**Background**
A brand that sells hobby electronics online wants a foldable camera quadcopter with its own remote control, for beginners aged 14 and up. Its buyers carry the aircraft in a jacket or day bag and watch the picture on their phone. Returns come mostly from parcel damage, short flights and pilots who lose track of which way the aircraft points.

**Goals**
- Fly for 12 minutes on one charge, hovering on about 20 W, with 0.8 N of full thrust from each rotor.
- Aim the camera from level to straight down in flight.
- Control at 70 m; live picture at 25 m.
- Show the nose clearly at dusk from 20 m.
- Change the flight battery without tools; recharge it within 2.5 hours.
- Sell at about €79, with a factory cost of €24 or less for the set.

**Constraints**
- 200,000 sets a year.
- Aircraft: 200 g at most with battery; folded, within 180 x 150 x 65 mm.
- Remote: stowed, within 150 x 80 x 70 mm.
- It holds phones 65 to 80 mm wide, up to 11 mm thick and 250 g.
- Flight battery: 3.7 V nominal, to IEC 62133 and UN 38.3, charged through the brand's micro-USB B leads (5 V, 1 A).
- The remote runs on AA cells (IEC LR6, 14.5 x 50.5 mm at most).
- Dry outdoor use, 5 to 40 °C.
- The packed set survives parcel drops from 0.8 m.
- The maker is a consumer-electronics factory with a toolroom, plastics, metalworking, finishing and circuit assembly, and a wide network of component and fastener suppliers.

# The design

**Twelve minutes from a small package**

I start with the air, because flight time settles the rotor size. I carry the aircraft at 176 g, the heavier of my estimates. That is 1.73 N, or 0.43 N a rotor. With 122 mm propellers the ideal hover power is T^1.5/√(2ρA) = 1.7 W a rotor, 6.8 W in all, so 20 W allows for an overall efficiency of 34%. A 1,300 mAh cell at 3.7 V holds 4.8 Wh. At 20 W that is 14 minutes to empty, and 12 minutes uses 83% of it.

Propellers small enough to sit side by side inside the 150 mm limit would be 75 mm across. Ideal power rises by 122/75, so hover takes about 33 W and the cell is empty in under 9 minutes. A second 25 g cell would bring the aircraft to 201 g, over its limit. So it is one cell, large propellers and arms that fold.

Geared brushed motors would be cheaper, but brushes and gears wear, and returns matter here. I buy 1403 brushless outrunners and save the money elsewhere. Hover takes about 3.5 mN m at 8,600 rpm. Torque follows thrust, so 0.8 N needs 3.5 x 0.8/0.43 = 6.5 mN m, against a peak of 6.7. The centre of mass lies about 8 mm behind the middle of the rotors, so each rear rotor hovers at 0.48 N and 3.9 mN m, against 4.4 rated.

**Arms that fold past each other**

The motors stand 190 mm apart in front, 212 mm behind and 150 mm fore and aft, each 80 mm from its pivot. The fold axes are vertical, so thrust can't fold an arm. A horizontal fold axis would need a lock against 0.8 N x 80 mm = 64 N mm on every arm.

With all four arms at one height they would collide: the folded rear pod lands 4.7 mm in plan from the front pivot. I therefore set the front pivots 15.8 mm higher. The rear arms fold forward by 120° first, and the front ones close over them by 102°. The rear hub screw then passes 1.6 mm under the front arm's root. The front legs are 25.6 mm long and the rear feet 6.5 mm, which levels the aircraft.

One-piece propellers, turned fore and aft, would stretch the folded package to about 202 mm. Each blade therefore swings on its own shoulder screw and lies back along the arm. At 11,800 rpm a blade of about 0.6 g, centred about 30 mm out, pulls with roughly 28 N. The hub has to hold the blade screws against this, so it is glass-filled nylon; the blades are plain nylon. The 1.4 mm threads are still to be worked out and spin-tested.

The price decides the hinge. A steel ball and spring in every pivot means eight more parts a set. Instead the pivot pin, which I need anyway, has three moulded tongues that snap behind ribs on the arm's sleeve at both ends of travel. They give way by 0.4 mm, with a strain of about 1.5 x 1.1 x 0.4/4.7² = 3%. That is too much for ABS in repeated use, so the pin is acetal. I estimate 0.24 N m of hold, or 3 N at the pod, far above the motor's reaction.

For landings I take three times the weight on one leg, 5 N. In a rear arm this gives about 13 MPa where the arm is shallowest, 18 mm from the pivot, which ABS carries easily. The root's strength isn't shown yet: 5 N x 80 mm = 0.4 N m crosses a 1.2 mm web there, cut through 152° by the wire slot. That has to be calculated before release.

**A body built round its frame**

Two half shells would be the fewest parts, but the arms and boards would lie loose until they closed. I use a frame that carries arms, boards and camera, with a top shell, a lower body and a belly panel round it. At 200,000 sets a year all of these are ABS mouldings, with 1.2 mm walls on the large shells, 1.0 to 1.1 mm on arms and camera, and draft on the main walls. Thread-forming screws go into cored bosses, which saves inserts. Each arm cover is symmetrical and fits left and right, so two cover moulds serve four arms.

For the dusk requirement, six blue lamps on a nose board shine into a tinted polycarbonate band that runs round the nose and along the flanks; two of them feed the flanks. The band stops about 30 mm short of the tail, so the two ends look different.

**Battery, current and heat**

The cell, a protection board and a charger board sit in a closed case, 106 x 32 x 16 mm, that slides in from the tail. A rib in the bay and a groove in the lid refuse it upside down. The latch is a tongue in the case's floor, 12.6 mm wide, 1.2 mm thick and 14 mm from root to barbs. Pressing its 1 mm barbs clear takes about 4.5 N and strains it by 1.5 x 1.2 x 1/14² = 0.9%, so it can be plain ABS.

Full thrust draws about 14 A through an XT30 pair rated at 15 A. Charging at 0.75 A takes 1.3/0.75 = 1.7 hours plus the taper, about two hours. Thermistors on the cell and the charger board hold the charge off when either is too warm.

Two heavy wires rise to the main board, which sits on four rubber rings to keep vibration from its inertial sensor. Three thin wires from each motor run through the hollow arm and round the pivot sleeve, and are soldered to the board. A glued sleeve in the arm takes their pull.

If firmware alone stops the motors, they can run on when it hangs. As drawn, the controller itself holds the main switch. A watchdog chip, not in the model yet, must hold it only while the flight loop keeps pulsing it. When the pulses stop for 0.2 s the switch has to open, and all four motors are dead until someone presses the power button. In the air that means a fall; whether the brand prefers that to rotors that nobody can stop is still to be asked. It is to be tested with the firmware halted at full thrust.

**Camera, remote and phone**

A fixed camera can't look both level and down, so the head tilts 90° on a 1.7 g servo inside it. Even with its centre 10 mm off the axis, a 5 g head needs 0.5 mN m, against 8 rated. The camera lead leaves through a hollow trunnion.

I expect only about 30 m from the Wi-Fi module, so the remote gets its own 2.4 GHz link, two sprung sticks, eight buttons and three AA cells.

Its phone clamp folds flat over the face, between the sticks. A single-stage clamp that closes to 65 mm would reach about 1 mm past the remote's lower edge when folded. Two stages of 23 mm stop 25 mm short of it, at the cost of one more moulding. A 250 g phone 80 mm wide puts 0.25 x 9.81 x 42 mm = 0.10 N m on the hinge. Two spring catches hold about 0.22 N m by estimate.

**Assembly and service**

Each arm gets its motor, wires and cover, then hangs under the frame on its pin, screwed from above. The camera head, lower body and belly panel follow, then the boards, soldering and plugs, then light band, top shell, hubs and blades. The battery goes in last. Blades come off with one screw each. To change a motor, the arm cover and the top shell come off, three wires are unsoldered from the main board and the glued sleeve is freed.

**Check against the brief**

- Folded aircraft: met, 163 x 132 x 55 mm with the blades laid back.
- Aircraft mass: to be tested; 176 g estimated, without guards. The set comes to 330 to 340 g.
- 12 minutes at 20 W: to be tested, with guards on as well. 0.8 N a rotor: missed at half charge. Torque at full thrust is close to the motor's peak, and lift falls to about 1.7 times the weight at half charge, 1.7 x 1.73/4 = 0.74 N. The winding or the propeller must change, unless the brand confirms that a full cell is meant.
- Camera from level to straight down: met, 90°.
- Control and picture range, and the nose at dusk: to be tested.
- Battery change without tools: the latch needs only a thumb, about 4.5 N; the pull that parts the XT30 pair is to be measured. Charging time: to be tested, about two hours.
- Phones: met, 38.8 to 84.8 mm wide and 13 mm thick; the hold on 250 g is to be tested.
- Stowed remote: met, 134 x 72 x 64 mm.
- 3.7 V supply, micro-USB B and AA cells: met, with 0.75 A of the lead's 1 A, and a box of 55.2 x 43.8 x 14.8 mm for three cells. IEC 62133 and UN 38.3: to be tested.
- 5 to 40 °C: to be tested. I estimate 82 °C at the protection switches in hover in 45 °C air; what reaches the cell and the ABS, at full thrust too, must be worked out.
- Parcel drops: to be tested. The detents won't hold the arms in a hard drop, so a box insert, not drawn yet, must cradle the pods.
- €24: not costed. The moulded detents, shared covers and plain screws serve it; the brushless motors work against it.

Some weak spots stay open. The power connector has only 1 A in hand, on an estimate; if full thrust measures more, it needs a larger pair. The detent tongues need a cycle test. The charge current is 0.58 C, which the cell's supplier must confirm.

Another need is missed, and for beginners it must be met before release: the propellers have no guards in the model. Guards have to clip on, and come off again before the arms fold. Still to be worked out are a clip that holds on the 18 mm pod in a crash, and a hoop that stays clear of a bending blade and of the next rotor, whose tips pass 28 mm away. The four may weigh 10 g in all at most, so that hover stays at 20 x (186/176)^1.5 = 21.7 W and 12 minutes use 90% of the cell.

design.py (build123d, millimetres) builds the pieces and their assembly, and ends with product, the parts list, where each made piece names the folder of its shop programs. Its other words: bodies: what moves as one, the first standing still; joins: how the copies of a body hold; joints: a tree, each at 0 in the pose drawn; stops: copies that meet at the end of a range; followers: pushed along until they touch; springs: their two ends; cables: drawn only; order: each copy with the way it comes from, and how far; show: about six seconds of the product at work; beside: lies by the product; limbs: a latch, tab or flap that bends as part of its piece; yearly: how many are made in a year; spec: the ratings, loads, sizes and flows of such a product; drives: what moves each axis; tools: tool points with their payload; balances: it walks, flies, swims or balances. Part 1 of 3:

FILE: design.py
"""Folding camera quadcopter with its remote control. The nose points to -y; the aircraft's left is +x."""

import math
from functools import cache

from build123d import *


CUT, CLIP = Mode.SUBTRACT, Mode.INTERSECT
SHELL, WALL, DRAFT, PIN_DRAFT = 1.2, 1.0, 0.8, 0.6  # walls of the large and of the small mouldings
SLOPE = math.tan(math.radians(DRAFT))
PILOT = {1.4: 1.1, 1.7: 1.35, 2: 1.6}  # cored holes for thread-forming screws

# Body. Outlines are corners (x, y, radius); a plan gives the left half only.
BODY_PLAN = [(11, -70.5, 12), (28.7, -62.5, 2.5), (31.5, -40, 60), (31, -10, 25), (24, 16, 25), (22.8, 87.5, 8)]
SEAM = [(-80, 49.4, 0), (-60, 49.2, 50), (-7, 45.7, 20), (16, 39, 30), (57, 36.3, 50), (95, 35, 0)]  # (y, z) of the top shell's rim
UNDERSIDE = [(-80, 42.4, 0), (-24, 42.4, 20), (-8, 41.7, 6), (25, 28.8, 6), (95, 28.8, 0)]  # (y, z) under the shoulders
ROOF = [  # y, deck edge (x, z), foot of the spine (x, z), top of the spine (x, z), lean of the flank
    (-74, 27.0, 51.0, 11.4, 51.6, 10.4, 52.1, 1.2),
    (-60, 27.6, 51.3, 11.8, 52.2, 10.4, 53.4, 1.2),
    (-40, 29.3, 51.2, 13.0, 52.5, 11.0, 54.3, 1.1),
    (-20, 29.3, 50.7, 14.2, 52.0, 11.7, 54.3, 0.9),
    (-6, 27.8, 49.8, 14.8, 51.1, 12.2, 53.7, 0.8),
    (8, 24.2, 48.2, 15.3, 49.6, 12.4, 52.6, 0.6),
    (20, 21.6, 46.8, 15.6, 48.0, 12.5, 51.3, 0.5),
    (45, 20.6, 44.6, 15.7, 45.6, 12.6, 48.8, 0.5),
    (70, 19.8, 42.6, 15.6, 43.4, 12.6, 46.2, 0.6),
    (80, 19.4, 41.6, 15.2, 42.2, 12.4, 44.1, 0.7),
    (91, 19.0, 39.2, 14.8, 39.7, 12.2, 40.6, 1.2),
]
CROWN = 0.5
GUIDE_H, GUIDE_T, GUIDE_PROUD, GUIDE_END = 2.2, 1.9, 0.5, 57
LAMP_LOBE = [(13, 48, 0), (19.5, 43.6, 3), (24, 43.6, 2), (26.5, 48, 0)]  # (x, z)
LIGHT_INLET = [(24.4, -57.2, 0.3), (28.6, -57.2, 0), (28.6, -49, 0), (27.4, -49, 0)]  # the wedge that takes a lamp's light into each flank
DECK_SLOT = (17.6, 56, 70)  # x, and y of its ends
CHIN_Z, SKIRT_Z, DECK_Z, FLOOR_Z, BELLY_Z = 42.4, 39.4, 28.8, 11.4, 5.5
BAY_HALF, BAY_FRONT, TAIL = 17.7, -44, 87.2
LOWER_PLAN = [(BAY_HALF, BAY_FRONT, 4), (BAY_HALF, 19, 3), (23.4, 26, 3), (22.5, TAIL, 7.7)]
BELLY_PLAN = [(18.1, -30, 3), (18.1, 21, 3)]
KNUCKLE_R, KNUCKLE_TOP, KNUCKLE_Y = 9.1, 33.3, (32.3, 55.3)
NOSE_SCREW, BAY_SCREW, SHELL_SCREWS = (25.3, -48), (12.2, -38), [(19.4, 30), (19.2, 73)]
BELLY_SCREWS, BELLY_SEAT = [(13, -25), (13, 16)], 6.8
RIM_RIBS = [(31.3, -20, 46.6), (23.9, 24, 38.5), (23.3, 54, 36.5)]  # x and y of the rim, z of the seam
LEAD_WAY, LEAD_WAY_D = (9.5, -22), 7.4  # where leads and their plugs pass the floors
BUTTON_AT = (0, -54.2)

# Arms, drawn along x from the pivot, z = 0 on top of the root.
ARM_L, ARM_HALF, POD_R, POD_H, HUB_BORE = 80, 4.6, 9.1, 9.5, 6.25
FRONT, REAR = "front", "rear"
PIVOT = {FRONT: (26.5, -33.8, 42.3), REAR: (33.5, 41.2, 26.5)}
SWEEP = {FRONT: -31, REAR: 25}
FOLD = {FRONT: 102, REAR: -120}  # the front pods come to lie beside the rear knuckles
LEG = {FRONT: 25.6, REAR: 6.5}
HUB_R, HUB_DEPTH = {FRONT: 7.3, REAR: 7.5}, {FRONT: 9.7, REAR: 13.6}  # the rear ring runs clear of the knuckle's floor
ARM_TOP = {FRONT: [(-12, 0, 0), (12, 0, 30), (95, -5.3, 0)], REAR: [(-12, 0, 0), (10, 0, 8), (18, -3, 20), (95, -9.5, 0)]}
ARM_BOTTOM = {
    FRONT: [(-12, -9.5, 0), (18, -9.5, 9), (22, -11.2, 3), (60, -14.2, 10), (70, -16.7, 10), (95, -16.7, 0)],
    REAR: [(-12, -10.3, 0), (18, -10.3, 3), (23, -13, 3), (60, -17.6, 10), (70, -20, 10), (95, -20, 0)],
}
ROOT_FLARE = [(19, ARM_HALF, 14), (8.5, 5.8, 5), (3.5, 9.2, 1.6), (-2, 5, 1.6)]
ROOT_MARK, ROOT_CREASE, KNUCKLE_WINDOW_Z = 14, 22, -7
COVER_SCREWS, POD_SCREW, POD_FLOOR = (14, 42, 65), 6, 2
SEAT_DEPTH, SEAT_T, SCREW_PAD, MOTOR_WASHER = 1.2, 1.4, 2.1, (4.2, 0.3)  # motor seat in the pod
PIN_D, PIN_PLAY, KEY_D, KEY_H, THRUST_H, SOCKET_WEB = 5, 0.15, 3.4, 2, 0.1, 1.3
SLEEVE_D, SLEEVE_L, END_PLAY, FLANGE_D, PIN_FOOT = 7.2, 7.1, 0.1, 6.6, -9.5
TONGUES, TONGUE_TOP, TONGUE_SPAN, TONGUE_ROOT, TONGUE_TIP = 3, -4.2, 51, (4.85, 6.05), (4.55, 5.5)  # inner and outer radii
NOSE_AT, RIB_AT, RIB_RAMP, RIB_LEAD = 3.7, 4.1, 48, 8.5  # the arm's detent, which holds about 0.24 N m
RING_H, THICK_RING_H = 0.8, 1.25  # O-rings of 1 and 1.5 mm cord, squeezed
FLANGE_Z = -SLEEVE_L - END_PLAY
WIRE_Y, WIRE_R, WIRE_EXIT = {FRONT: 2.5, REAR: -2.5}, 4.95, {FRONT: 151, REAR: 215}  # the way of the phase wires

# Motor and propeller, z = 0 under the motor's base.
BELL_D, BELL_Z, BELL_TOP, BASE_T, MOTOR_HOLES, SHAFT_D = 17, 1.8, 8.5, 1.6, 4.5, 1.5
TUBE_D, BEARING_D, BEARING_W, BEARING_Z = 5.2, 4, 2, (0.6, 4.6)  # 681X bearings
TEETH, POLES, STACK_Z, STACK_H, SPOKES = 9, 12, 3.2, 3, 6
BLADE_AT, BLADE_Z, POST_D, POST_TOP, SPIGOT_D, SPIGOT_TOP = 5.5, 11, 5.8, 14.2, 3.6, 11.5
EYE_R, EYE_H, SHOULDER_D, SHOULDER_H, BLADE_SWING, PROP_D = 2.2, 2, 2, 2.1, 112, 122
BLADE = [  # x, leading edge (y, z), trailing edge (y, z), thickness of the trailing edge and of the aerofoil
    (1.6, 1.9, 1.0, -1.9, 1.0, 1.3, 1.7),
    (3.5, 2.3, 1.0, -2.3, 1.0, 1.3, 1.7),
    (6, 3.7, 1.5, -4.1, 0.4, 0.7, 1.5),
    (9.5, 6.2, 2.3, -7.2, -0.7, 0.3, 1.3),
    (14, 7.2, 2.6, -8.6, -1.1, 0.3, 1.2),
    (23, 7.4, 2.6, -8.2, -0.6, 0.3, 1.1),
    (34, 6.6, 2.4, -6.7, 0.2, 0.3, 1.0),
    (45, 4.9, 2.2, -4.7, 0.9, 0.3, 0.85),
    (56.5, 2.3, 2.1, -2.4, 1.5, 0.3, 0.7),
]
AEROFOIL = [(0, 0), (0.02, 0.4), (0.1, 0.78), (0.3, 1), (0.55, 0.88), (0.8, 0.56), (1, 0)]  # share of the chord and of the thickness
CAMBER, TIP_RAKE = 0.06, 3
CAP_D, CAP_H, CAP_SHANK, CAP_SOCKET, CAP_THREAD = 5.5, 2, 6, (1.5, 1.2), (2, 0.4)
ARMS = [  # name, kind, side, turn seen from above, angle of the propeller
    ("front left", FRONT, 1, -1, 55), ("front right", FRONT, -1, 1, 135), ("rear left", REAR, 1, 1, 125), ("rear right", REAR, -1, -1, 68)]

# Camera head, drawn looking along +z, origin on the tilt axis.
TILT_AT, TILT = (0, -59.5, 23), 90
HEAD_FACE = [(8.8, -9.2, 1.5), (10.8, -7, 2), (12.5, 6.5, 1.5), (9.4, 11.7, 1.5)]
HEAD_FRONT, HEAD_BACK, HEAD_DRAFT = 13.5, 4.2, 1.5
BIG_WINDOW = [(6, -6.7, 0.8), (7.6, -1.2, 0.6), (0, 2.2, 1.5), (-7.6, -1.2, 0.6), (-6, -6.7, 0.8)]
SMALL_WINDOW = [(1.8, 3.2, 0.5), (7.6, 0.9, 0.5), (9.3, 5.3, 0.5), (7.8, 8, 0.5), (1.8, 8, 0.5)]
HEAD_SCREW, HEAD_SEAT, LENS_Y, EYE_AT, MIC_AT = (8.1, -5.6), -3, -2.8, (4.6, 5.4), (-3, 9)
TRUNNION_D, TRUNNION_END, SPLINE_D, SPLINE_FLAT, SPLINE_END = 6.4, 16, 2.6, 2, 15.6
SERVO_X, SERVO_L, SERVO_T, SERVO_TOP = (-5.5, 7.5), 13.5, 6.2, 10.2
CHEEK_R, CHEEK_IN, CHEEK_OUT, BRIDGE_HALF, BRIDGE_Z, YOKE_BACK = 7.5, 13.1, 23.3, 14, 13.4, 13
BRACKET_SCREW, BRACKET_PEG = (8, -50.3), (8, -60)
BRACKET_WAY, PLUG_SLOT = (-17.7, -50.3), (7, 3.6)  # passes a four-way JST SH plug

# Battery module and boards
PACK_HALF, PACK_FRONT, PACK_END, PACK_Z, PACK_SPLIT, PACK_TOP = 16.1, -16.8, TAIL + 2, FLOOR_Z + SHELL, 21.4, 28.6
PACK_KEY_X, PACK_KEY_H, PACK_SEAT, HOOK_HALF, HOOK_H = 4.5, 1.4, 1.3, 12, 5
CELL_SIZE, CELL_Y, THERMISTOR, THERMISTOR_Y = (28, 50, 10), 35, (2, 4, 1.2), 52
PACK_BOARD, PACK_BOARD_AT, PACK_PEG = (29, 22, 1), (0, -4.4, 15.2), (12, 3)
CHARGER, CHARGER_AT, CHARGER_PEG, CHARGE_LEADS, HEAT_LEADS, CHARGE_LAMP_X = (26, 22, 1), (0, 76.8, 17.2), (10.4, -2), (9, 8.6), (1.25, 8.6), 7
CELL_TABS, SOCKET_PINS, LEAD_HOLE = (4, 8.9), -4.5, 1.6
LATCH_HALF, LATCH_ROOT, LATCH_BARB, LATCH_TIP, BARB_H, LATCH_LIFT, LATCH_PLAY, PRESS_HALF, PRESS_PROUD = 6.3, 66, 80, 84, 1, 5.5, 0.4, 3.8, 1.6
PLUG_BOARD, PLUG_BOARD_Y, PLUG_Z, PLUG_LEADS = (32, 15.9, 1.6), -27, 18.8, (10.8, 23)
XT30 = (10.2, 5.2, 5)  # width, height and pin pitch of the XT30 pair
SH_T, SH_H, SH_TOP = 2.9, 4.2, 5.6  # JST SH socket, and the top of its plug
MAIN_BOARD, MAIN_AT, MAIN_HOLES, MAIN_HOLE_D = (31.5, 76, 1), (0, 20, 34.8), (12.7, 35), 2.4
BAROMETER_AT, BAROMETER_PAD = (-12.6, 9.6), (6, 6, 4)
PHASE_X, PHASE_Y, PHASE_PITCH = 14.1, {FRONT: -22, REAR: 25}, 3.6
MAIN_LEADS = {"plus": (-7.5, -35.2), "minus": (7.5, -35.2), "nose": (-9, -10.5), "servo": (0, -10.5), "video": (9, -10.5), "antenna": (13.8, 10)}
NOSE_BOARD, NOSE_Y = [(10, -9.8, 1), (26.7, -2.4, 0.5), (26.7, 0.6, 0.5), (24, 0.6, 1), (24, 5, 1), (5, 5, 1), (4.6, 7.4, 1)], -58
NOSE_BOARD_Z, NOSE_BOARD_T, NOSE_HOLE, NOSE_LEAD = 46, 0.8, (14, 1), (-7.7, 1.5)
LAMP_AT, FLANK_LAMP_AT, MIDDLE_LAMP_AT = (20.5, -3.2), (24.8, -0.6), (5, -8.2)
VIDEO_AT, FLOW_AT = (0, -7, 7.3), (0, 15, BELLY_Z + WALL)
CAMERA, FLOW_CAMERA = (7, 5.5), (6, 4)  # width and length of the modules
SWITCH_SIZE, SWITCH_H, SWITCH_TOP, CLICK = (4.2, 3.2), 1.8, 2.5, 0.25  # C&K PTS810
ANGLED_AXIS, ANGLED_H, ANGLED_TOP = 4, 2.6, 3.15  # C&K PTS645V: over its board, and ahead of its pins
BUTTON_PLAY = 0.3  # between a button's flange and its shell, so that none holds its switch down

# Remote control, drawn face up: x to the right, y up the face, z = 0 on the face.
RC_AT, RC_TURN, RC_LEAN = (222, 8), 19, 13
RC_WALL, RC_H, RC_SPLIT, RC_BACK, RC_DRAFT = 1.4, 63.5, -11.5, -36.5, 1.5
RC_PLAN = [(67, 0, 13), (66, RC_H, 13)]
RC_BACK_PLAN = [(63, (RC_SPLIT - RC_BACK) * math.tan(math.radians(RC_LEAN)), 10), (62, 59.1, 10)]
PANEL_HALF, CHEQUER_H, STEP, PILOT_LAMP = 17, 0.15, [(34, 11, 0), (25.5, 21, 1)], (20.4, 44.6)
BORDER = [(-1, 22.2, 0), (26, 22.2, 1.4), (34.3, 12.4, 1), (63, 12.4, 0), (63, 12, 0), (34.1, 12, 1.4), (25.8, 21.8, 1), (-1, 21.8, 0)]  # the groove under the textured fields
STICK, STICK_Z, STICK_TILT, DOME_R, DOME_EDGE, LEVER_L, LEVER_FLAT, RING_R = (44.5, 42), -10.5, 25, 11, 28, 14, 1.2, 13.5
FACE_BUTTONS, FACE_BUTTON_D = [(25.3, 29.3), (38.6, 21.5)], 8
TOP_BUTTONS = {"outer": (47.8, 8.6, 1.5), "inner": (34.6, 7.4, 3)}  # x, diameter, height
GRIP_AT, GRIP_R, GRIP_Z, GRIP_SWING = (56.5, 5.8), 5.5, -8.5, 90
GRIP_PIN, GRIP_SOCKET, GRIP_FLOOR, HEEL_R, HEEL_TIP = 4, 2.3, 2.2, 9.8, (33, 47)  # pivot, and the heel that stops the open grip
GRIP_CLICK, GRIP_LIFT, GRIP_RAMP, GRIP_RIDGE = 0.25, 0.4, 40, (2.7, 4.5)  # four ridges under each hub, which hold about 0.3 N m
RC_BOARD, RC_BOARD_AT, RC_SCREWS, RC_POST = (120, 43, 1.2), (0, 36, -16.7), [(55, 19), (56.5, 50.5)], (40, 33)
RC_LEADS, PH_SOCKET, PH_TOP = {"supply": (-47, -11), "antenna": (19, 12)}, (5.9, 4.5, 6), 8  # JST PH socket, and the top of its plug
RC_RIBS = [(66.4, 38, 0), (26, RC_H, 90), (26, 0, -90)]  # x and y on the rim, and the way out
TOP_SWITCH_Y, TOP_SEAT_Y = 54.5, 61.15
AA_D, AA_L, AA_PITCH, BOX_HALF, BOX_Y, BOX_FLOOR, DOOR_HALF, DOOR_SCREW, DOOR_CUP = 14.3, 50.3, 14.6, 27.6, 32.5, -20.3, 36, 32.4, 1.5  # IEC LR6 cells
BOX_ROOF, CONTACT_T, CONTACT_HALF = 1.3, 0.5, 5.5
HINGE_AT, HINGE_R, HINGE_D, BARREL_HALF, BARREL_SEAM, LUG_T, REST_Y, CLAMP_FOLD = (0, 68.5, -3.2), 3.1, 3, 15.6, 12, 2.4, 64.8, 180
CATCH_Y, CATCH_HALF, CATCH_END, CATCH_BITE, CATCH_RAMP, CATCH_BEND = 66.6, 2.5, -20.5, 0.45, 40, 5  # hold the raised clamp with about 0.22 N m
CLAMP_HALF, CLAMP_L, JAW_H, LEDGE_Y, LIP_TOP = 16.7, 37, 6.2, 0.8, 5
CLAMP_DEPTH, STAGE_TRAVEL, PAD = 13, 23, (30, 11, 1)  # in two stages it opens from 39 to 85
RAIL_X, RAIL_H, RAIL_LIP, RAIL_PLAY, HOOKS, STOP_Y = 11, 5.1, 1.4, 0.1, (1, 12), (1, 7.5)
SPRING_X, SPRING_PEGS, PEG_D, PEG_HEAD, SPRING_D, SPRING_WIRE, SPRING_FREE = 5, (0.3, 34.5), 3, 3.4, 4.4, 0.4, 28.5
CLAMP_HEEL, LIP_Z = REST_Y - HINGE_AT[1], HINGE_AT[2] - CHEQUER_H
CLAMP_FACE = LIP_Z - SHELL - CLAMP_DEPTH
PLATE_Z = CLAMP_FACE - RC_WALL
RAIL_Z, SPRING_Z = PLATE_Z - RAIL_H, PLATE_Z - RAIL_H / 2
SLIDE_Z, JAW_Z = (RAIL_Z - stage * (RAIL_PLAY + SHELL) for stage in (1, 2))


# ---------------------------------------------------------------- sketches and features

def outline(corners, inset=0.0):
    """A closed wire through corners (x, y, radius), moved inward by inset."""
    points = [Vector(x, y) for x, y, _ in corners]
    way = math.copysign(1, sum(a.cross(b).Z for a, b in zip(points, points[1:] + points[:1])))
    bends = []
    for k, (point, (_, _, radius)) in enumerate(zip(points, corners)):
        a, b = (point - points[k - 1]).normalized(), (points[(k + 1) % len(points)] - point).normalized()
        turn = math.atan2(a.cross(b).Z, a.dot(b))
        point += Vector(-a.Y - b.Y, a.X + b.X) * (way * inset / (1 + a.dot(b)))
        radius = radius and max(radius - math.copysign(1, turn) * way * inset, 0.2)
        reach = radius * math.tan(abs(turn) / 2)
        bends.append((point - a * reach, point + (b - a).normalized() * radius * (1 / math.cos(turn / 2) - 1) if reach else None, point + b * reach))
    edges = []
    for (start, middle, end), (following, _, _) in zip(bends, bends[1:] + bends[:1]):
        if middle is not None:
            edges.append(Edge.make_three_point_arc(start, middle, end))
        if (following - end).length > 1e-5:
            edges.append(Edge.make_line(end, following))
    return Wire(edges)


def flipped(corners):
    return [(-x, *rest) for x, *rest in reversed(corners)]


def whole(half):
    return half + flipped(half)


def both(*points):
    return [(side * x, *rest) for x, *rest in points for side in (1, -1)]


def rect(x0, x1, y0, y1, radius=0.0):
    return [(x0, y0, radius), (x1, y0, radius), (x1, y1, radius), (x0, y1, radius)]


def polar(radius, angle, centre=(0, 0)):
    return centre[0] + radius * math.cos(math.radians(angle)), centre[1] + radius * math.sin(math.radians(angle))


def around(centre, radius, start, end):
    """Corners that round a centre from one angle to another."""
    count = math.ceil(abs(end - start) / 100)
    step = (end - start) / count
    return [(*polar(radius / math.cos(math.radians(step / 2)), start + step * (k + 0.5), centre), radius) for k in range(count)]


def tooth(crest, foot, ramp, land=0.3):
    """A detent's tooth that points along x, with two equal ramps."""
    half = land / 2 + abs(crest - foot) / math.tan(math.radians(ramp))
    return [(foot, -half, 0), (crest, -land / 2, 0), (crest, land / 2, 0), (foot, half, 0)]


def closed(line, level):
    """A side view: the line, closed down or up to a level."""
    return line + [(line[-1][0], level, 0), (line[0][0], level, 0)]


def height(line, at):
    (a, low, _), (b, high, _) = next(pair for pair in zip(line, line[1:]) if pair[1][0] >= at)
    return low + (high - low) * (at - a) / (b - a)


def pad(corners, z0, z1, draft=0.0, inset=0.0, on=Plane.XY, mode=Mode.ADD):
    """Extrudes an outline from z0 to z1; it narrows by draft on the way."""
    start = on.offset(z0) * outline(corners, inset)
    if draft:
        add(Solid.make_loft([start, on.offset(z1) * outline(corners, inset + abs(z1 - z0) * math.tan(math.radians(draft)))], ruled=True), mode=mode)
    else:
        add(Solid.extrude(Face(start), on.z_dir * (z1 - z0)), mode=mode)


def across(corners, inset=0.0, on=Plane.YZ, mode=CLIP):
    """Extrudes a side view right through the piece."""
    pad(corners, -120, 120, inset=inset, on=on, mode=mode)


def post(d, z0, z1, draft=0.0, on=Plane.XY, mode=Mode.ADD):
    """A round boss or hole, d across at z0; it narrows by draft toward z1."""
    plane, length = Plane(on.origin + on.z_dir * z0, on.x_dir, on.z_dir * (z1 - z0)), abs(z1 - z0)
    tip = d / 2 - length * math.tan(math.radians(draft))
    add(Solid.make_cone(d / 2, tip, length, plane) if draft else Solid.make_cylinder(d / 2, length, plane), mode=mode)


def pilot(screw, z0, z1):
    """The cored hole of a thread-forming screw, which enters at z0."""
    post(PILOT[screw] + 0.05, z0, z1, PIN_DRAFT, mode=CUT)


def turned(profile, mode=Mode.ADD):
    """Revolves corners (r, z) or (r, z, radius) about z."""
    add(Solid.revolve(Face(Plane.XZ * outline([(*p, 0)[:3] for p in profile])), 360, Axis.Z), mode=mode)


def sector(r0, r1, start, end, z0, z1, mode=Mode.ADD):
    add(Solid.revolve(Face(Plane.XZ * outline(rect(r0, r1, z0, z1))), end - start, Axis.Z).rotate(Axis.Z, start), mode=mode)


def plug_slot(z0, z1, mode=CUT):
    length, width = PLUG_SLOT
    pad(rect(-length / 2, length / 2, -width / 2, width / 2, 1), z0, z1, mode=mode)


def eased(rows, count):
    """Rows at even steps of their first value, on curves that pass through the given ones without overshoot."""
    rates = [[(v - u) / (b[0] - a[0]) for u, v in zip(a, b)] for a, b in zip(rows, rows[1:])]
    slopes = [rates[0], *([2 * p * q / (p + q) if p * q > 0 else 0 for p, q in zip(a, b)] for a, b in zip(rates, rates[1:])), rates[-1]]
    out = []
    for i in range(count):
        at = rows[0][0] + (rows[-1][0] - rows[0][0]) * i / (count - 1)
        k = max(j for j in range(len(rows) - 1) if rows[j][0] <= at)
        h = rows[k + 1][0] - rows[k][0]
        t = (at - rows[k][0]) / h
        out.append([(1 + 2 * t) * (1 - t) ** 2 * a + t * (1 - t) ** 2 * h * p + t * t * (3 - 2 * t) * b + t * t * (t - 1) * h * q
                    for a, b, p, q in zip(rows[k], rows[k + 1], slopes[k], slopes[k + 1])])
    return out


def mirrored(shape, plane):
    with BuildPart() as piece:
        mirror(shape, plane)
    return piece.part


def rim(shape, way):
    """The edges round the faces of a shape that look one way."""
    edges = [e for f in shape.faces() if f.normal_at().dot(Vector(way)) > 0.9 for e in f.edges()]
    return [e for e in edges if sum(e.is_same(other) for other in edges) == 1]


# ---------------------------------------------------------------- body

@cache
def roof(inset):
    """All that lies under the top shell's flanks, deck and spine."""
    sections = []
    for y, deck, deck_z, foot, foot_z, top, top_z, lean in eased(ROOF, 16):
        half = [(deck + 14 * lean, 20, 0), (deck + 14 * lean, deck_z - 14, 0), (deck, deck_z, 0), (foot, foot_z, 0), (top, top_z, 0)]
        sections.append(Plane.XZ.offset(-y) * outline(half + [(0, top_z + 2 * CROWN, 90)] + flipped(half), inset))
    return Solid.make_loft(sections)


@cache
def canopy(inset):
    with BuildPart() as body:
        pad(whole(BODY_PLAN), 27, 58, DRAFT, inset - 15 * SLOPE)
        add(roof(inset), mode=CLIP)
    return body.part


@cache
def make_top_shell():
    with BuildPart() as bosses:
        with Locations(*both(NOSE_SCREW)):
            post(3.8, 53, CHIN_Z + SHELL, PIN_DRAFT)
        with Locations(*both(*SHELL_SCREWS)):
            post(3.9, 50, DECK_Z + SHELL, PIN_DRAFT)
        for x, y in both(*SHELL_SCREWS):
            pad(rect(x, x * 1.3, y - 0.6, y + 0.6), 50, height(SEAM, y) + 0.5, PIN_DRAFT)
        with Locations(BUTTON_AT):
            post(4.8, 56, 51)
        add(canopy(SHELL / 2), mode=CLIP)
    with BuildPart() as slots:
        x, front, back = DECK_SLOT
        for side in (1, -1):
            pad(rect(side * x - 0.6, side * x + 0.6, front, back, 0.55), 40, 48)
        add(roof(0.25), mode=CUT)
    with BuildPart() as shell:
        add(canopy(0))
        across(closed(SEAM, 70))
        add(slots.part, mode=CUT)
        add(canopy(SHELL), mode=CUT)
        add(bosses.part)
        with Locations(*both(NOSE_SCREW)):
            pilot(1.7, CHIN_Z + SHELL, 49.8)
        with Locations(*both(*SHELL_SCREWS)):
            pilot(1.7, DECK_Z + SHELL, 39)
        with Locations(BUTTON_AT):
            post(2.7, 50, 57, mode=CUT)
    return shell.part


@cache
def guide_band(gap):
    """Side and front view of the light guide, larger by gap."""
    with BuildPart() as band:
        across(closed(SEAM, 70), -GUIDE_H, mode=Mode.ADD)
        for lobe in (LAMP_LOBE, flipped(LAMP_LOBE)):
            pad(lobe, 58, 75, inset=-gap, on=Plane.XZ)
        pad(rect(-40, 40, -78, GUIDE_END + gap), 25, 60, mode=CLIP)
    return band.part


def make_light_guide():
    """Its inner face is frosted, which throws the light out along its length."""
    with BuildPart() as guide:
        pad(whole(BODY_PLAN), 50, 30, PIN_DRAFT, -GUIDE_PROUD)
        pad(whole(BODY_PLAN), 50, 30, -PIN_DRAFT, GUIDE_T, mode=CUT)
        x, y = NOSE_SCREW
        eye = [(x + 4.2, y + 3.1, 0), *around((x, y), 3.1, 90, 270), (x + 4.2, y - 3.1, 0)]  # round the screw boss
        for corners in (eye, flipped(eye), LIGHT_INLET, flipped(LIGHT_INLET)):
            pad(corners, 44, 50)
        with Locations(*both(NOSE_SCREW)):
            post(4, 43, 51, mode=CUT)
        add(guide_band(0), mode=CLIP)
        across(closed(SEAM, 20))
    return guide.part


def knuckle_plan(root=21):
    centre = PIVOT[REAR][:2]
    front, back = polar(KNUCKLE_R, -90, centre), polar(KNUCKLE_R, 65, centre)
    return [(root, front[1], 0), *around(centre, KNUCKLE_R, -90, 65), (root, back[1] + (back[0] - root) * math.tan(math.radians(25)), 0)]


def arm_place(kind, side):
    x, y, z = PIVOT[kind]
    return Location((side * x, y, z), (0, 0, 90 - side * (90 - SWEEP[kind])))


def wire_exit(kind):
    return polar(WIRE_R, SWEEP[kind] + WIRE_EXIT[kind], PIVOT[kind])


def beside_arm(kind, way, half):
    """Plan of all that lies on one side of the open left arm."""
    return [(*polar(math.hypot(u, v), SWEEP[kind] + math.degrees(math.atan2(v, u)), PIVOT[kind]), 0) for u, v, _ in rect(-40, 40, way * half, way * 60)]


@cache
def tub(inset):
    """The frame: a tray as wide as the shoulders, and the well for the main board."""
    with BuildPart() as body:
        pad(whole(BODY_PLAN), 52, 27, DRAFT, inset - 3 * SLOPE)
        across(closed(UNDERSIDE, 70), inset)
        pad(rect(-BAY_HALF, BAY_HALF, BAY_FRONT, 35, 4), DECK_Z + inset, 46, -DRAFT, inset)
    return body.part


def pin_key(play, z0, mode=Mode.ADD):
    """The three lobes that key a pivot pin into the frame."""
    post(KEY_D + 2 * play, z0, THRUST_H + KEY_H, mode=mode)
    with PolarLocations(0, TONGUES):
        pad(rect(0, PIN_D / 2 - 0.2, -1, 1, 0.3), z0, THRUST_H + KEY_H, inset=-play, mode=mode)


def main_holes():
    return [(x, MAIN_AT[1] + way * y) for way in (-1, 1) for x, y in both(MAIN_HOLES)]


def nose_holes():
    return [(x, NOSE_Y + y) for x, y in both(NOSE_HOLE)]


def knuckle_wire_ways():
    for side in (1, -1):
        pad(rect(side * 21.4, side * 26, 35, 40), DECK_Z - 3, KNUCKLE_TOP - SHELL, DRAFT, mode=CUT)


@cache
def make_frame():
    cap_z = PIVOT[REAR][2] + THRUST_H
    with BuildPart() as knuckle:
        pad(knuckle_plan(), KNUCKLE_TOP, cap_z, DRAFT)
        fillet(rim(knuckle.part, (0, 0, 1)), 0.6)
        pad(rect(15, 23.7, 20, 70), 20, DECK_Z + 0.3, mode=CUT)
        pad(knuckle_plan(23.7), cap_z - 1, KNUCKLE_TOP - SHELL, DRAFT, SHELL + 0.1, mode=CUT)
        with Locations(PIVOT[REAR][:2]):
            post(13.5, KNUCKLE_TOP - 1, cap_z, PIN_DRAFT)  # the round seat of the arm's thrust ring, with a gap for the wires
            post(11.4, cap_z, KNUCKLE_TOP - SHELL, PIN_DRAFT, mode=CUT)
            pad(rect(-7.5, -3, -5.4, -2.6), cap_z, KNUCKLE_TOP - SHELL, PIN_DRAFT, mode=CUT)
            post(7, KNUCKLE_TOP - 1, cap_z, PIN_DRAFT)
            with Locations(Rot(0, 0, -75)):
                pad(rect(7, 10, -3.5, 3), cap_z - 1, cap_z + 1.7, mode=CUT)
    with BuildPart() as skirt:
        pad(whole(BODY_PLAN), CHIN_Z + 0.5, SKIRT_Z, DRAFT, (52 - CHIN_Z - 3.5) * SLOPE)
        pad(whole(BODY_PLAN), 30, 50, inset=1.2, mode=CUT)
        across([(10, 43, 0), (17, SKIRT_Z, 3), (40, SKIRT_Z, 0), (40, 43, 0)], on=Plane.XZ)
        pad(rect(27.6, 30, -45.5, -36), CHIN_Z + 0.5, SKIRT_Z)  # thickened at its end
        with Locations(PIVOT[FRONT][:2]):
            post(2 * HUB_R[FRONT] + 0.3, 30, 50, mode=CUT)
        pad(beside_arm(FRONT, -1, 4.42), 30, 50, mode=CLIP)  # its end stops the open arm
    with BuildPart() as frame:
        add(tub(0))
        add([knuckle.part, mirrored(knuckle.part, Plane.YZ), skirt.part, mirrored(skirt.part, Plane.YZ)])
        add(tub(SHELL), mode=CUT)
        across(closed(SEAM, 20))
        add(guide_band(0.1), mode=CUT)
        for x, y, z in both(*RIM_RIBS):  # ribs that locate light guide and top shell
            side, foot = math.copysign(1, x), height(UNDERSIDE, y) + 0.6
            pad(rect(x - side * 4, x - side * 0.6, y - 0.7, y + 0.7), foot, z - GUIDE_H - 0.3, PIN_DRAFT)
            pad(rect(x - side * 4, x - side * (GUIDE_T + 0.15), y - 0.7, y + 0.7), foot, z + 0.5, PIN_DRAFT)
        with Locations(*both(PIVOT[FRONT][:2])):
            turned([(0, CHIN_Z + 0.5), (3.5, CHIN_Z + 0.5), (3.5, CHIN_Z + KEY_H + 0.2), (2.3, CHIN_Z + KEY_H + SOCKET_WEB), (0, CHIN_Z + KEY_H + SOCKET_WEB)])
        with Locations(*[arm_place(kind, side) for _, kind, side, _, _ in ARMS]):
            pin_key(0.02, 0, CUT)
            post(2.2, 0, 8, mode=CUT)
        with Locations(*both(PIVOT[REAR][:2])):
            post(4.2, KNUCKLE_TOP + 1, cap_z + KEY_H + SOCKET_WEB, PIN_DRAFT, mode=CUT)
        with Locations(*both(wire_exit(FRONT))):
            post(2.2, CHIN_Z - 1, CHIN_Z + 3, mode=CUT)
        knuckle_wire_ways()
        for spots, floor, top, d in ((main_holes(), DECK_Z, MAIN_AT[2] - RING_H, 3.8), (nose_holes(), CHIN_Z, NOSE_BOARD_Z, 3.1)):  # board bosses
            with Locations(*spots):
                post(d, floor + 0.5, top, PIN_DRAFT)
                pilot(1.4, top, floor - 0.1)
        for spots, floor in ((both(BAY_SCREW), DECK_Z), (both(BRACKET_SCREW), CHIN_Z)):
            with Locations(*spots):
                post(3.6, floor + 0.5, floor + 5, PIN_DRAFT)
                post(PILOT[1.7], floor, floor + 5, mode=CUT)
        with Locations(*both(BRACKET_PEG)):
            turned([(0, CHIN_Z + 0.5), (1, CHIN_Z + 0.5), (1, CHIN_Z - 1.1), (0.7, CHIN_Z - 1.5), (0, CHIN_Z - 1.5)])
        with Locations(*both(NOSE_SCREW, *SHELL_SCREWS)):
            post(2, DECK_Z - 1, CHIN_Z + 2, mode=CUT)
        with Locations(BRACKET_WAY):
            plug_slot(CHIN_Z - 1, CHIN_Z + 2)
        pad(rect(PACK_KEY_X - 0.65, PACK_KEY_X + 0.65, 76, TAIL - 0.5, 0.6), DECK_Z + 0.5, DECK_Z + 0.1 - PACK_KEY_H, DRAFT)  # refuses a battery that is upside down
        with Locations(*both(LEAD_WAY), (0, -33), *[(x, y) for x in (-9, 0, 9) for y in (-4, 8, 20, 32, 44, 66, 78)]):  # lead ways and lightening holes
            post(7, DECK_Z - 1, DECK_Z + 2, mode=CUT)
    return frame.part


@cache
def hull(inset):
    with BuildPart() as body:
        pad(whole(LOWER_PLAN), DECK_Z + inset, FLOOR_Z + inset, DRAFT, inset * (1 - SLOPE))
    return body.part


@cache
def lower_knuckle(inset):
    """The left knuckle's foot; with inset, the room in it."""
    with BuildPart() as body:
        pad(knuckle_plan(), KNUCKLE_TOP, FLOOR_Z + inset, DRAFT, inset)
    return body.part


def make_lower_body():
    floor = FLOOR_Z + SHELL
    with BuildPart() as knuckle:
        add(lower_knuckle(0))
        add(lower_knuckle(SHELL), mode=CUT)
        pad(beside_arm(REAR, 1, 4.46), floor, PIVOT[REAR][2] + 0.1, PIN_DRAFT, mode=CLIP)  # its end stops the open arm
        pad(knuckle_plan(), floor, FLOOR_Z, DRAFT, (KNUCKLE_TOP - floor) * SLOPE)
        pad([(22.5, floor - 0.1, 0), (23.6, floor - 0.1, 0), (23.4, DECK_Z, 0), (22.5, DECK_Z, 0)], -KNUCKLE_Y[0], -KNUCKLE_Y[1], on=Plane.XZ)
    with BuildPart() as fittings:  # screw wells and the slots of the connector board
        with Locations(*both(BAY_SCREW, *SHELL_SCREWS)):
            post(5.9, FLOOR_Z + 0.5, DECK_Z, PIN_DRAFT)
        for x, y in both(BAY_SCREW, *SHELL_SCREWS):
            side = math.copysign(1, x)
            pad(rect(x, x + side * 6, y - 0.7, y + 0.7) if abs(x) < BAY_HALF else rect(x, x + side * 6, y - 2.4, y + 2.4), FLOOR_Z + 0.5, DECK_Z, PIN_DRAFT)
        for side in (1, -1):
            for y in (PLUG_BOARD_Y + 0.75, PLUG_BOARD_Y - PLUG_BOARD[2] - 0.75):
                pad(rect(side * 14.3, side * 18, y - 0.65, y + 0.65), FLOOR_Z + 0.5, DECK_Z, PIN_DRAFT)
        add(hull(SHELL / 2), mode=CLIP)
    with BuildPart() as body:
        add(hull(0))
        add([knuckle.part, mirrored(knuckle.part, Plane.YZ)])
        add(hull(SHELL), mode=CUT)
        add(fittings.part)
        with Locations(*both(BAY_SCREW, *SHELL_SCREWS)):
            post(3.9, FLOOR_Z, DECK_Z - 1.1, PIN_DRAFT, mode=CUT)
            post(2, FLOOR_Z, DECK_Z, mode=CUT)
        pad(rect(-PACK_HALF - 0.2, PACK_HALF + 0.2, 80, 95), floor, DECK_Z + 1, -DRAFT, mode=CUT)
        pad(rect(-LATCH_HALF - 0.5, LATCH_HALF + 0.5, LATCH_BARB - 7, LATCH_BARB + LATCH_PLAY, 0.3), FLOOR_Z, floor, mode=CUT)  # window of the latch's barbs
        pad(rect(-PRESS_HALF - 0.3, PRESS_HALF + 0.3, LATCH_BARB, 95), FLOOR_Z, floor, mode=CUT)  # way of its press ribs
        pad(rect(-9, 9, -12, 11, 3), FLOOR_Z, floor, mode=CUT)
        with Locations(*both((LEAD_WAY[0] - 3, LEAD_WAY[1]))):
            post(LEAD_WAY_D, FLOOR_Z, floor, mode=CUT)
        with Locations(*both(*BELLY_SCREWS)):
            post(3.1, FLOOR_Z, BELLY_SEAT + WALL, PIN_DRAFT)
            post(PILOT[1.4], BELLY_SEAT, FLOOR_Z + 0.1, mode=CUT)
    return body.part


@cache
def belly(inset):
    with BuildPart() as body:
        pad(whole(BELLY_PLAN), FLOOR_Z + inset, BELLY_Z + inset, 3, inset * 0.95)
        fillet(rim(body.part, (0, 0, -1)), 1.5 - inset)
    return body.part


def make_belly_panel():
    with BuildPart() as panel:
        add(belly(0))
        add(belly(WALL), mode=CUT)
        with Locations(*both(*BELLY_SCREWS)):
            post(5, BELLY_Z + 0.5, BELLY_SEAT + WALL)
            post(3, BELLY_Z, BELLY_SEAT, mode=CUT)
            post(1.6, BELLY_Z, FLOOR_Z, mode=CUT)
        with Locations(VIDEO_AT[:2]):
            with GridLocations(2.6, 0, 7, 1):  # vents
                pad(rect(-0.65, 0.65, -13, 13, 0.6), BELLY_Z, BELLY_Z + WALL, mode=CUT)
            with GridLocations(20, 0, 2, 1):
                pad(rect(-0.5, 0.5, -13, 13), BELLY_Z + 0.5, VIDEO_AT[2])
        with Locations(FLOW_AT[:2]):  # pocket of the downward camera
            pad(rect(-4.1, 4.1, -4.1, 3.6), BELLY_Z + 0.5, FLOW_AT[2] + 2)
            pad(rect(-3.1, 3.1, -3.1, 3.1), FLOW_AT[2], FLOOR_Z, mode=CUT)
            pad(rect(-3.1, 3.1, 3, 3.7), FLOW_AT[2], FLOOR_Z, mode=CUT)
            post(3.6, BELLY_Z, FLOOR_Z, mode=CUT)
        with Locations(*both((14.5, 6))):  # feet
            pad(rect(-0.7, 0.7, -5, 5, 0.6), BELLY_Z + 0.5, BELLY_Z - 1.5, 3)
    return panel.part


def make_power_button():
    foot = NOSE_BOARD_Z + NOSE_BOARD_T + SWITCH_TOP
    with BuildPart() as button:
        turned([(0, 0), (2.1, 0), (2.1, 51 - BUTTON_PLAY - foot), (1.2, 51 - BUTTON_PLAY - foot), (1.15, 54.6 - foot, 0.3), (0, 54.6 - foot)])
    return button.part


# ---------------------------------------------------------------- arms

def pod_bottom(kind):
    return LEG[kind] - PIVOT[kind][2]


def motor_seat(kind):
    return pod_bottom(kind) + POD_H - SEAT_DEPTH


def arm_plan(root=None):
    flank = polar(POD_R, 110, (ARM_L, 0))
    neck = flank[0] - (flank[1] - ARM_HALF) / math.tan(math.radians(20))
    return [(-2, -ARM_HALF, 1.6), (neck, -ARM_HALF, 12), *around((ARM_L, 0), POD_R, -110, 110), (neck, ARM_HALF, 12), *(root or [(-2, ARM_HALF, 1.6)])]


@cache
def arm_room(kind, inset):
    """The channel of the wires and the room under the motor seat."""
    seat = motor_seat(kind)
    with BuildPart() as room:
        pad(arm_plan(), pod_bottom(kind) - 2, 1, DRAFT, inset - 2 * SLOPE)
        across(closed(ARM_TOP[kind], -30), inset, Plane.XZ)
        with Locations((ARM_L, 0, seat)):
            turned([(0, -SEAT_T * inset), (8.2 + 0.8 * inset, -SEAT_T * inset), (9.2 + 0.5 * inset, SEAT_DEPTH - inset), (15.2 + 0.5 * inset, SEAT_DEPTH + 6 - inset), (0, 8)], CUT)
    return room.part


def cover_seats(kind):
    """Where the heads of the cover's screws bear."""
    return [(x, 0, round(height(ARM_BOTTOM[kind], x - 1.5) + 1.3, 1)) for x in COVER_SCREWS]


def pod_seat(kind):
    return ARM_L + POD_SCREW, 0, pod_bottom(kind)


def knuckle_window(mode=CUT):
    pad(rect(-3.8, 3.3, -9, -4.5), -HUB_DEPTH[REAR] - 1, KNUCKLE_WINDOW_Z, DRAFT, mode=mode)


@cache
def make_arm(kind):
    bottom, seat, depth = pod_bottom(kind), motor_seat(kind), HUB_DEPTH[kind]
    with BuildPart() as arm:
        pad(arm_plan(ROOT_FLARE if kind == FRONT else None), bottom - 1, 1, DRAFT, -SLOPE)
        across(closed(ARM_TOP[kind], -30), on=Plane.XZ)
        fillet(rim(arm.part, (0, 0, 1)), 1)
        across(closed(ARM_BOTTOM[kind], 5), on=Plane.XZ)
        with Locations((ARM_L, 0, seat)):
            turned([(0, 0), (7.9, 0), (7.9, SEAT_DEPTH), (9.2, SEAT_DEPTH), (15.2, SEAT_DEPTH + 6), (0, SEAT_DEPTH + 6)], CUT)
        add(arm_room(kind, WALL), mode=CUT)
        # root ring, the thrust face that bears on the frame, the sleeve, the wire ways and the detent ribs
        post(2 * HUB_R[kind], -depth, 0, DRAFT)
        turned(rect(5.8, 6.8, -0.5, THRUST_H))
        with BuildPart(mode=Mode.PRIVATE) as bulkhead:
            post(2 * HUB_R[kind] + 0.4, -0.6, ARM_BOTTOM[kind][0][1], DRAFT)
            pad(rect(3, 9, 0.5 - ARM_HALF, ARM_HALF - 0.5), -depth, 0, mode=CLIP)
        add(bulkhead.part)
        post(2 * (HUB_BORE + (depth + PIN_FOOT) * SLOPE), -depth, -1.2, DRAFT, mode=CUT)
        post(SLEEVE_D, -1, -SLEEVE_L, PIN_DRAFT)
        lead = math.copysign(RIB_LEAD, FOLD[kind])
        for angle in (-lead, lead - FOLD[kind]):
            with PolarLocations(0, TONGUES, angle):
                pad(tooth(RIB_AT, SLEEVE_D / 2 - 0.3, RIB_RAMP), -1, -SLEEVE_L, PIN_DRAFT, -0.05)
        turned([(SLEEVE_D / 2 - 0.1, -SLEEVE_L), (RIB_AT + 0.2, -SLEEVE_L), (RIB_AT + 0.2, 0.6 - SLEEVE_L)], CUT)
        post(PIN_D + PIN_PLAY, FLANGE_Z, 1, PIN_DRAFT, mode=CUT)
        pad(rect(5, 9, -2.2, 2.2), -depth - 1, -1.2, DRAFT, mode=CUT)
        ends = sorted((WIRE_EXIT[kind], WIRE_EXIT[kind] - FOLD[kind]))
        sector(WIRE_R - 0.75, WIRE_R + 0.75, ends[0] - 16, ends[1] + 16, -1.3, 1, CUT)
        if kind == REAR:
            knuckle_window()
        for x, _, z in cover_seats(kind):
            with BuildPart(mode=Mode.PRIVATE) as boss:
                with Locations((x, 0)):
                    post(3.1, height(ARM_TOP[kind], x), z + WALL, PIN_DRAFT)
                    pilot(1.4, z + WALL, height(ARM_TOP[kind], x) - 2)
                across(closed(ARM_TOP[kind], -30), WALL / 2, Plane.XZ)
            add(boss.part)
        with BuildPart(mode=Mode.PRIVATE) as crease:
            start, way = ROOT_MARK + 2, math.copysign(1, FOLD[kind])
            pad([(start, 0, 0), (start + 0.9, 0, 0), (ROOT_CREASE + 0.9, way * (ARM_HALF - 1.3), 0), (ROOT_CREASE, way * (ARM_HALF - 1.3), 0)], -5, 1)
            across(closed(ARM_TOP[kind], -30), 0.1, Plane.XZ, CUT)
        add(crease.part, mode=CUT)
        fall = math.degrees(math.atan(height(ARM_TOP[kind], ROOT_MARK) - height(ARM_TOP[kind], ROOT_MARK + 1)))
        with Locations(Location((ROOT_MARK, 0, height(ARM_TOP[kind], ROOT_MARK)), (0, fall, 0))):
            pad(rect(-1.5, 1.5, -0.7, 0.7, 0.65), -0.35, 1, -15, 0.1, mode=CUT)
        with Locations((ARM_L, 0)):
            with PolarLocations(0, 3, -90, 270):  # ledges and the screw boss that take the leg's load
                pad(rect(6.7, 8.5, -0.55, 0.55), seat - 1, bottom + POD_FLOOR, PIN_DRAFT)
            with Locations((POD_SCREW, 0)):
                post(3.1, seat - 1, bottom + POD_FLOOR, PIN_DRAFT)
                pilot(1.4, bottom + POD_FLOOR, seat - 2)
            with Locations((0, MOTOR_HOLES), (0, -MOTOR_HOLES)):
                post(MOTOR_WASHER[0] + 0.6, seat - 1, seat - SCREW_PAD)
                post(1.8, seat + 1, seat - SCREW_PAD, mode=CUT)
            post(3.6, seat + 1, seat - 2, mode=CUT)
            pad(rect(-7.4, -4.6, -1.6, 1.6, 0.8), seat + 1, seat - 2, mode=CUT)
    return arm.part


@cache
def leg(kind, inset):
    """The tapered leg or foot under the pod."""
    bottom, (top_r, tip_r, lean) = pod_bottom(kind), (4, 2.3, 1.5) if kind == FRONT else (3.4, 2.4, 0)
    with BuildPart() as body:
        with BuildSketch(Plane.XY.offset(bottom + 0.5 + inset * (POD_FLOOR - 0.4))), Locations((ARM_L, 0)):
            Circle(top_r - inset)
        with BuildSketch(Plane.XY.offset(bottom - LEG[kind] + 1.2 * inset)), Locations((ARM_L - lean, 0)):
            Circle(tip_r - inset)
        loft(ruled=True)
        if not inset:
            fillet(rim(body.part, (0, 0, -1)), 0.7)
    return body.part


def wire_line(kind, x):
    """Where the phase wires run in a left arm: along one wall, past the screw bosses."""
    return Vector(x, WIRE_Y[kind], height(ARM_TOP[kind], x) - 4.4)


def sleeve_place(at, kind, side):
    """The sleeve is glued in between the middle boss and the wall, and takes the pull off the windings."""
    here, ahead = (Vector(p.X, side * p.Y, p.Z) for p in (wire_line(kind, COVER_SCREWS[1] + step) for step in (0, 1)))
    return at * Plane(here, z_dir=ahead - here).location


def make_arm_cover(kind):
    with BuildPart() as cover:
        pad(arm_plan(), pod_bottom(kind) - 1, -5, DRAFT, WALL + 0.1 - SLOPE)
        across(closed(ARM_BOTTOM[kind], 5), on=Plane.XZ)
        across(closed(ARM_BOTTOM[kind], 5), WALL, Plane.XZ, CUT)
        pad(rect(9.5, 92, -12, 12), -30, 0, mode=CLIP)
        with Locations((ARM_L, 0)):  # a thicker floor round the leg
            post(2 * (POD_R - WALL - 0.2), pod_bottom(kind) + 0.5, pod_bottom(kind) + POD_FLOOR, DRAFT)
        with Locations(pod_seat(kind)):
            post(1.6, -1, POD_FLOOR, mode=CUT)
        add(leg(kind, 0))
        add(leg(kind, WALL), mode=CUT)
        for x, _, z in cover_seats(kind):
            with BuildPart(mode=Mode.PRIVATE) as cup:
                with Locations((x, 0)):
                    post(5, z - 4, z + WALL, DRAFT)
                across(closed(ARM_BOTTOM[kind], 5), WALL / 2, Plane.XZ)
            add(cup.part)
            with Locations((x, 0)):
                post(3, z - 4, z, DRAFT, mode=CUT)
                post(1.6, z - 1, z + 2, mode=CUT)
    return cover.part

def make_pivot_pin():
    """Keyed into the frame; its flange carries the arm's sleeve, and three spring tongues snap behind the sleeve's ribs.
    Each tongue leans out toward its root, so that its nose gives way along the radius whichever way the arm turns."""
    pitch, root_out = 360 / TONGUES, TONGUE_ROOT[1]
    with BuildPart() as tongue:
        with BuildSketch(Plane.XY.offset(PIN_FOOT)):
            with BuildLine():
                faces = [[polar(root, -TONGUE_SPAN), polar((root + tip) / 2, (7 - TONGUE_SPAN) / 2), polar(tip, 7)] for root, tip in zip(TONGUE_ROOT, TONGUE_TIP)]
                for points in faces:
                    ThreePointArc(*points)
                for end in (0, 2):
                    Line(faces[0][end], faces[1][end])
            make_face()
        extrude(amount=TONGUE_TOP - PIN_FOOT)
        pad(tooth(NOSE_AT, TONGUE_TIP[0] + 0.2, RIB_RAMP + 12), FLANGE_Z, TONGUE_TOP)
        sector(RIB_AT + 0.3, root_out, 20 - pitch, -TONGUE_SPAN, PIN_FOOT, TONGUE_TOP)
        sector(PIN_D / 2, root_out, 20 - pitch, -TONGUE_SPAN, PIN_FOOT, FLANGE_Z)
    with BuildPart() as pin:
        post(PIN_D, FLANGE_Z, THRUST_H - 0.3, PIN_DRAFT)
        post(PIN_D - 0.15, THRUST_H - 0.3, THRUST_H, 20)
        post(FLANGE_D, FLANGE_Z, PIN_FOOT)
        pin_key(0, THRUST_H)
        with PolarLocations(0, TONGUES):
            add(tongue.part)
        post(PILOT[2], PIN_FOOT, THRUST_H + KEY_H, mode=CUT)
        post(2.4, PIN_FOOT, TONGUE_TOP, PIN_DRAFT, mode=CUT)
    return pin.part


# ---------------------------------------------------------------- motor and propeller

def make_motor_base():
    with BuildPart() as base:
        post(15.4, 0, BASE_T)
        post(TUBE_D, 0, BEARING_Z[1] + BEARING_W)
        post(BEARING_D, 0, 8, mode=CUT)
        with Locations((0, MOTOR_HOLES), (0, -MOTOR_HOLES)):
            post(1.6, 0, BASE_T, mode=CUT)
        pad(rect(-9, -3.6, -1.6, 1.6), 0, BASE_T, mode=CUT)
    return base.part


def make_motor_stator():
    with BuildPart() as stator:
        post(6.8, STACK_Z, STACK_Z + STACK_H)
        with PolarLocations(0, TEETH):
            pad(rect(3, 6.6, -0.55, 0.55), STACK_Z, STACK_Z + STACK_H)
            sector(6.4, 7, -16, 16, STACK_Z, STACK_Z + STACK_H)
        post(TUBE_D, 0, 8, mode=CUT)
    return stator.part


def make_motor_winding():
    with BuildPart() as winding:
        turned(rect(3.5, 4.4, STACK_Z - 1.1, STACK_Z - 0.5))
        with PolarLocations(0, TEETH):
            pad(rect(-1.15, 1.15, STACK_Z - 0.9, STACK_Z + STACK_H + 0.9, 0.9), 3.7, 6.2, on=Plane.YZ)
            pad(rect(3, 6.6, -0.55, 0.55), STACK_Z, STACK_Z + STACK_H, mode=CUT)
    return winding.part


def make_ring(bore, d, z0, z1):
    with BuildPart() as ring:
        turned(rect(bore / 2, d / 2, z0, z1))
    return ring.part


def make_motor_magnets():
    with BuildPart() as magnets:
        turned(rect(7.15, BELL_D / 2 - 0.6, STACK_Z - 0.2, STACK_Z + STACK_H + 0.2))
        with PolarLocations(0, POLES):
            pad(rect(7, 7.6, -0.3, 0.3), 0, 8, mode=CUT)
    return magnets.part


def make_motor_bell():
    with BuildPart() as bell:
        turned([(BELL_D / 2 - 0.6, BELL_Z), (BELL_D / 2, BELL_Z), (BELL_D / 2, BELL_TOP, 0.4), (BELL_D / 2 - 0.6, BELL_TOP)])
    return bell.part


def make_motor_cap():
    """The spoked cap with the shaft and its clip."""
    top = BEARING_Z[1] + BEARING_W
    with BuildPart() as cap:
        turned([(0, 0), (1.4, 0), (1.4, 0.5), (SHAFT_D / 2, 0.5), (SHAFT_D / 2, top), (1.1, top), (1.1, top + 0.3), (3, top + 0.3), (3, BELL_TOP),
                (SPIGOT_D / 2, BELL_TOP), (SPIGOT_D / 2, SPIGOT_TOP - 0.3), (SPIGOT_D / 2 - 0.3, SPIGOT_TOP), (0, SPIGOT_TOP)])
        turned(rect(7.4, BELL_D / 2 - 0.6, BELL_TOP - 0.8, BELL_TOP))
        with PolarLocations(0, SPOKES, 30):
            pad(rect(2.5, 7.6, -0.9, 0.9), BELL_TOP - 0.8, BELL_TOP)
        post(2, SPIGOT_TOP - 4.2, SPIGOT_TOP, mode=CUT)
    return cap.part


def make_hub():
    with BuildPart() as hub:
        pad(rect(-BLADE_AT - 2.1, BLADE_AT + 2.1, -2.1, 2.1, 2.1), BELL_TOP, BLADE_Z, DRAFT)
        post(POST_D + 0.08, BELL_TOP, POST_TOP, PIN_DRAFT)
        with PolarLocations(BLADE_AT, 2):
            post(3.5, BELL_TOP, BELL_TOP - 0.8)  # drive pegs between the spokes
            post(PILOT[1.4], 0, POST_TOP, mode=CUT)
        post(SPIGOT_D + 0.1, BELL_TOP, SPIGOT_TOP + 0.3, PIN_DRAFT, mode=CUT)
        post(2.2, 0, POST_TOP, mode=CUT)
    return hub.part


def make_hub_screw():
    with BuildPart() as screw:
        turned([(0, -CAP_SHANK), (0.8, -CAP_SHANK), (CAP_THREAD[0] / 2, 0.2 - CAP_SHANK), (CAP_THREAD[0] / 2, 0), (CAP_D / 2, 0, 0.2), (CAP_D / 2, CAP_H, 0.5), (0, CAP_H)])
        with BuildSketch(Plane.XY.offset(CAP_H)):
            RegularPolygon(CAP_SOCKET[0] / 2, 6, major_radius=False)
        extrude(amount=-CAP_SOCKET[1], mode=CUT)
    return screw.part


def blade_sections():
    """For each station, from the leading to the trailing edge: points of the camber line, and half the thickness there."""
    for x, lead, lead_z, trail, trail_z, edge, thick in eased(BLADE, 24):
        nose, tail, arch = Vector(x, lead, lead_z), Vector(x, trail, trail_z), CAMBER * max(lead - trail - 4, 0)
        yield [(nose + (tail - nose) * s + Vector(0, 0, 4 * arch * s * (1 - s)), Vector(0, 0, (thick * share + edge * (1 - share) * (s > 0.3)) / 2)) for s, share in AEROFOIL]


@cache
def make_blade():
    """The blade that turns counter-clockwise."""
    sections, tip = [], PROP_D / 2 - BLADE_AT
    steps = [math.sqrt(s) for s, _ in AEROFOIL]
    for line in blade_sections():
        points = [point + half for point, half in line[:0:-1]] + [point - half for point, half in line]
        sections.append(Wire([Edge.make_spline(points, parameters=[-s for s in steps[:0:-1]] + steps), Edge.make_line(points[-1], points[0])]))
    with BuildPart() as blade:
        add(Solid.make_loft(sections))
        pad([(tip - 2 * TIP_RAKE, 9, 0), (tip + TIP_RAKE, -9, 0), (tip + 8, -9, 0), (tip + 8, 9, 0)], -5, 6, mode=CUT)
        pad([(3, EYE_R, 0.6), *around((0, 0), EYE_R, 90, 270), (3, -EYE_R, 0.6)], 0, EYE_H)
        post(SHOULDER_D + 0.1, -1, 3, mode=CUT)
    return blade.part


def make_shoulder_screw(d, length, shoulder, high, brim=0.7):
    """Thread-forming, with a cross recess; z = 0 where the shoulder seats."""
    head_r, top = shoulder / 2 + brim, high + 0.8
    with BuildPart() as screw:
        turned([(0, -length), (d / 2 - 0.2, -length), (d / 2, 0.3 - length), (d / 2, 0), (shoulder / 2, 0), (shoulder / 2, high), (head_r, high), (head_r, top - 0.3), (head_r - 0.3, top), (0, top)])
        with PolarLocations(0, 2, 0, 180):
            pad(rect(-0.9, 0.9, -0.2, 0.2), high + 0.3, top, mode=CUT)
    return screw.part


# ---------------------------------------------------------------- camera

@cache
def head(depth, inset):
    """One half of the camera head, from the parting to depth."""
    way = math.copysign(1, depth)
    with BuildPart() as body:
        pad(whole(HEAD_FACE), -way * inset, depth - way * inset, HEAD_DRAFT, inset * 0.97)
        if not inset:
            chamfer(rim(body.part, (0, 0, way)), 0.6)
    return body.part


def head_half(depth, wall):
    """Wall, trunnion and the cradle of the servo, which both halves share."""
    way, (x, y) = math.copysign(1, depth), HEAD_SCREW
    with BuildPart() as corners:  # screw bosses
        for side in (1, -1):
            pad(rect(side * (x - 1.6), side * 14, -12, y + 1.6, 1.4), depth, 0, PIN_DRAFT)
        add(head(depth, wall / 2), mode=CLIP)
    with BuildPart() as half:
        add(head(depth, 0))
        post(TRUNNION_D, -10.8, 0.5 - TRUNNION_END, on=Plane.YZ)
        post(TRUNNION_D, 0.5 - TRUNNION_END, -TRUNNION_END, 30, Plane.YZ)
        post(TRUNNION_D + 1.6, -10.8, 0.15 - CHEEK_IN, on=Plane.YZ)
        pad(rect(-30, 30, -30, 30), 0, depth, mode=CLIP)
        add(head(depth, wall), mode=CUT)
        add(corners.part)
        post(TRUNNION_D - 2 * WALL, -9, -20, on=Plane.YZ, mode=CUT)
        post(SPLINE_D + 0.6, 9, 14, on=Plane.YZ, mode=CUT)
        for x in (SERVO_X[0] - 0.6, SERVO_X[1] + 0.6):
            pad(rect(x - 0.6, x + 0.6, 8.6, 10.9), depth - way * 0.5, 0, PIN_DRAFT)
    return half.part


def panes():
    return [BIG_WINDOW, SMALL_WINDOW, flipped(SMALL_WINDOW)]


def make_camera_front():
    inside = HEAD_FRONT - WALL
    with BuildPart() as front:
        add(head_half(HEAD_FRONT, WALL))
        with Locations(*both(HEAD_SCREW)):
            pilot(1.4, 0, 8)
        with Locations(*both((3, 0))):  # ribs that press on the servo
            pad(rect(-0.6, 0.6, 8.8, 10.9), inside + 0.3, SERVO_T / 2, PIN_DRAFT)
        for pane in panes():
            pad(pane, inside - 0.1, HEAD_FRONT, -15, mode=CUT)
        pad(rect(-0.3, 0.3, 4, 8, 0.25), HEAD_FRONT - 0.1, HEAD_FRONT + 0.3)
        with Locations((0, *MIC_AT)):
            post(1.2, 9, 14, on=Plane.YZ, mode=CUT)
    return front.part


def make_camera_back():
    with BuildPart() as back:
        add(head_half(-HEAD_BACK, HEAD_BACK - SERVO_T / 2))
        with Locations(*both(HEAD_SCREW)):
            post(4.8, 0.7 - HEAD_BACK, HEAD_SEAT + WALL)
            post(2.9, -HEAD_BACK, HEAD_SEAT, mode=CUT)
            post(1.6, -HEAD_BACK, 0, mode=CUT)
        pad(rect(-4, 6, -4.2, -3.2), 0.5 - HEAD_BACK, -0.8)
    return back.part


def make_camera_window():
    inside = HEAD_FRONT - WALL
    with BuildPart() as window:
        pad(whole([(6.2, -7.3, 0.5), (6.3, -3.6, 1), (8.6, -2.6, 0.5), (10.2, 5.5, 1), (8.4, 8.4, 0.5)]), inside, inside - 1.1)
        for pane in panes():
            pad(pane, inside, inside + 0.4, inset=0.1)
        with Locations(*both(EYE_AT)):
            turned(rect(0.8, 1.4, inside + 0.3, inside + 0.7))
        with Locations((0, LENS_Y)):  # seat of the lens barrel
            turned(rect(2.55, 3.6, inside - 2.9, inside - 1))
    return window.part
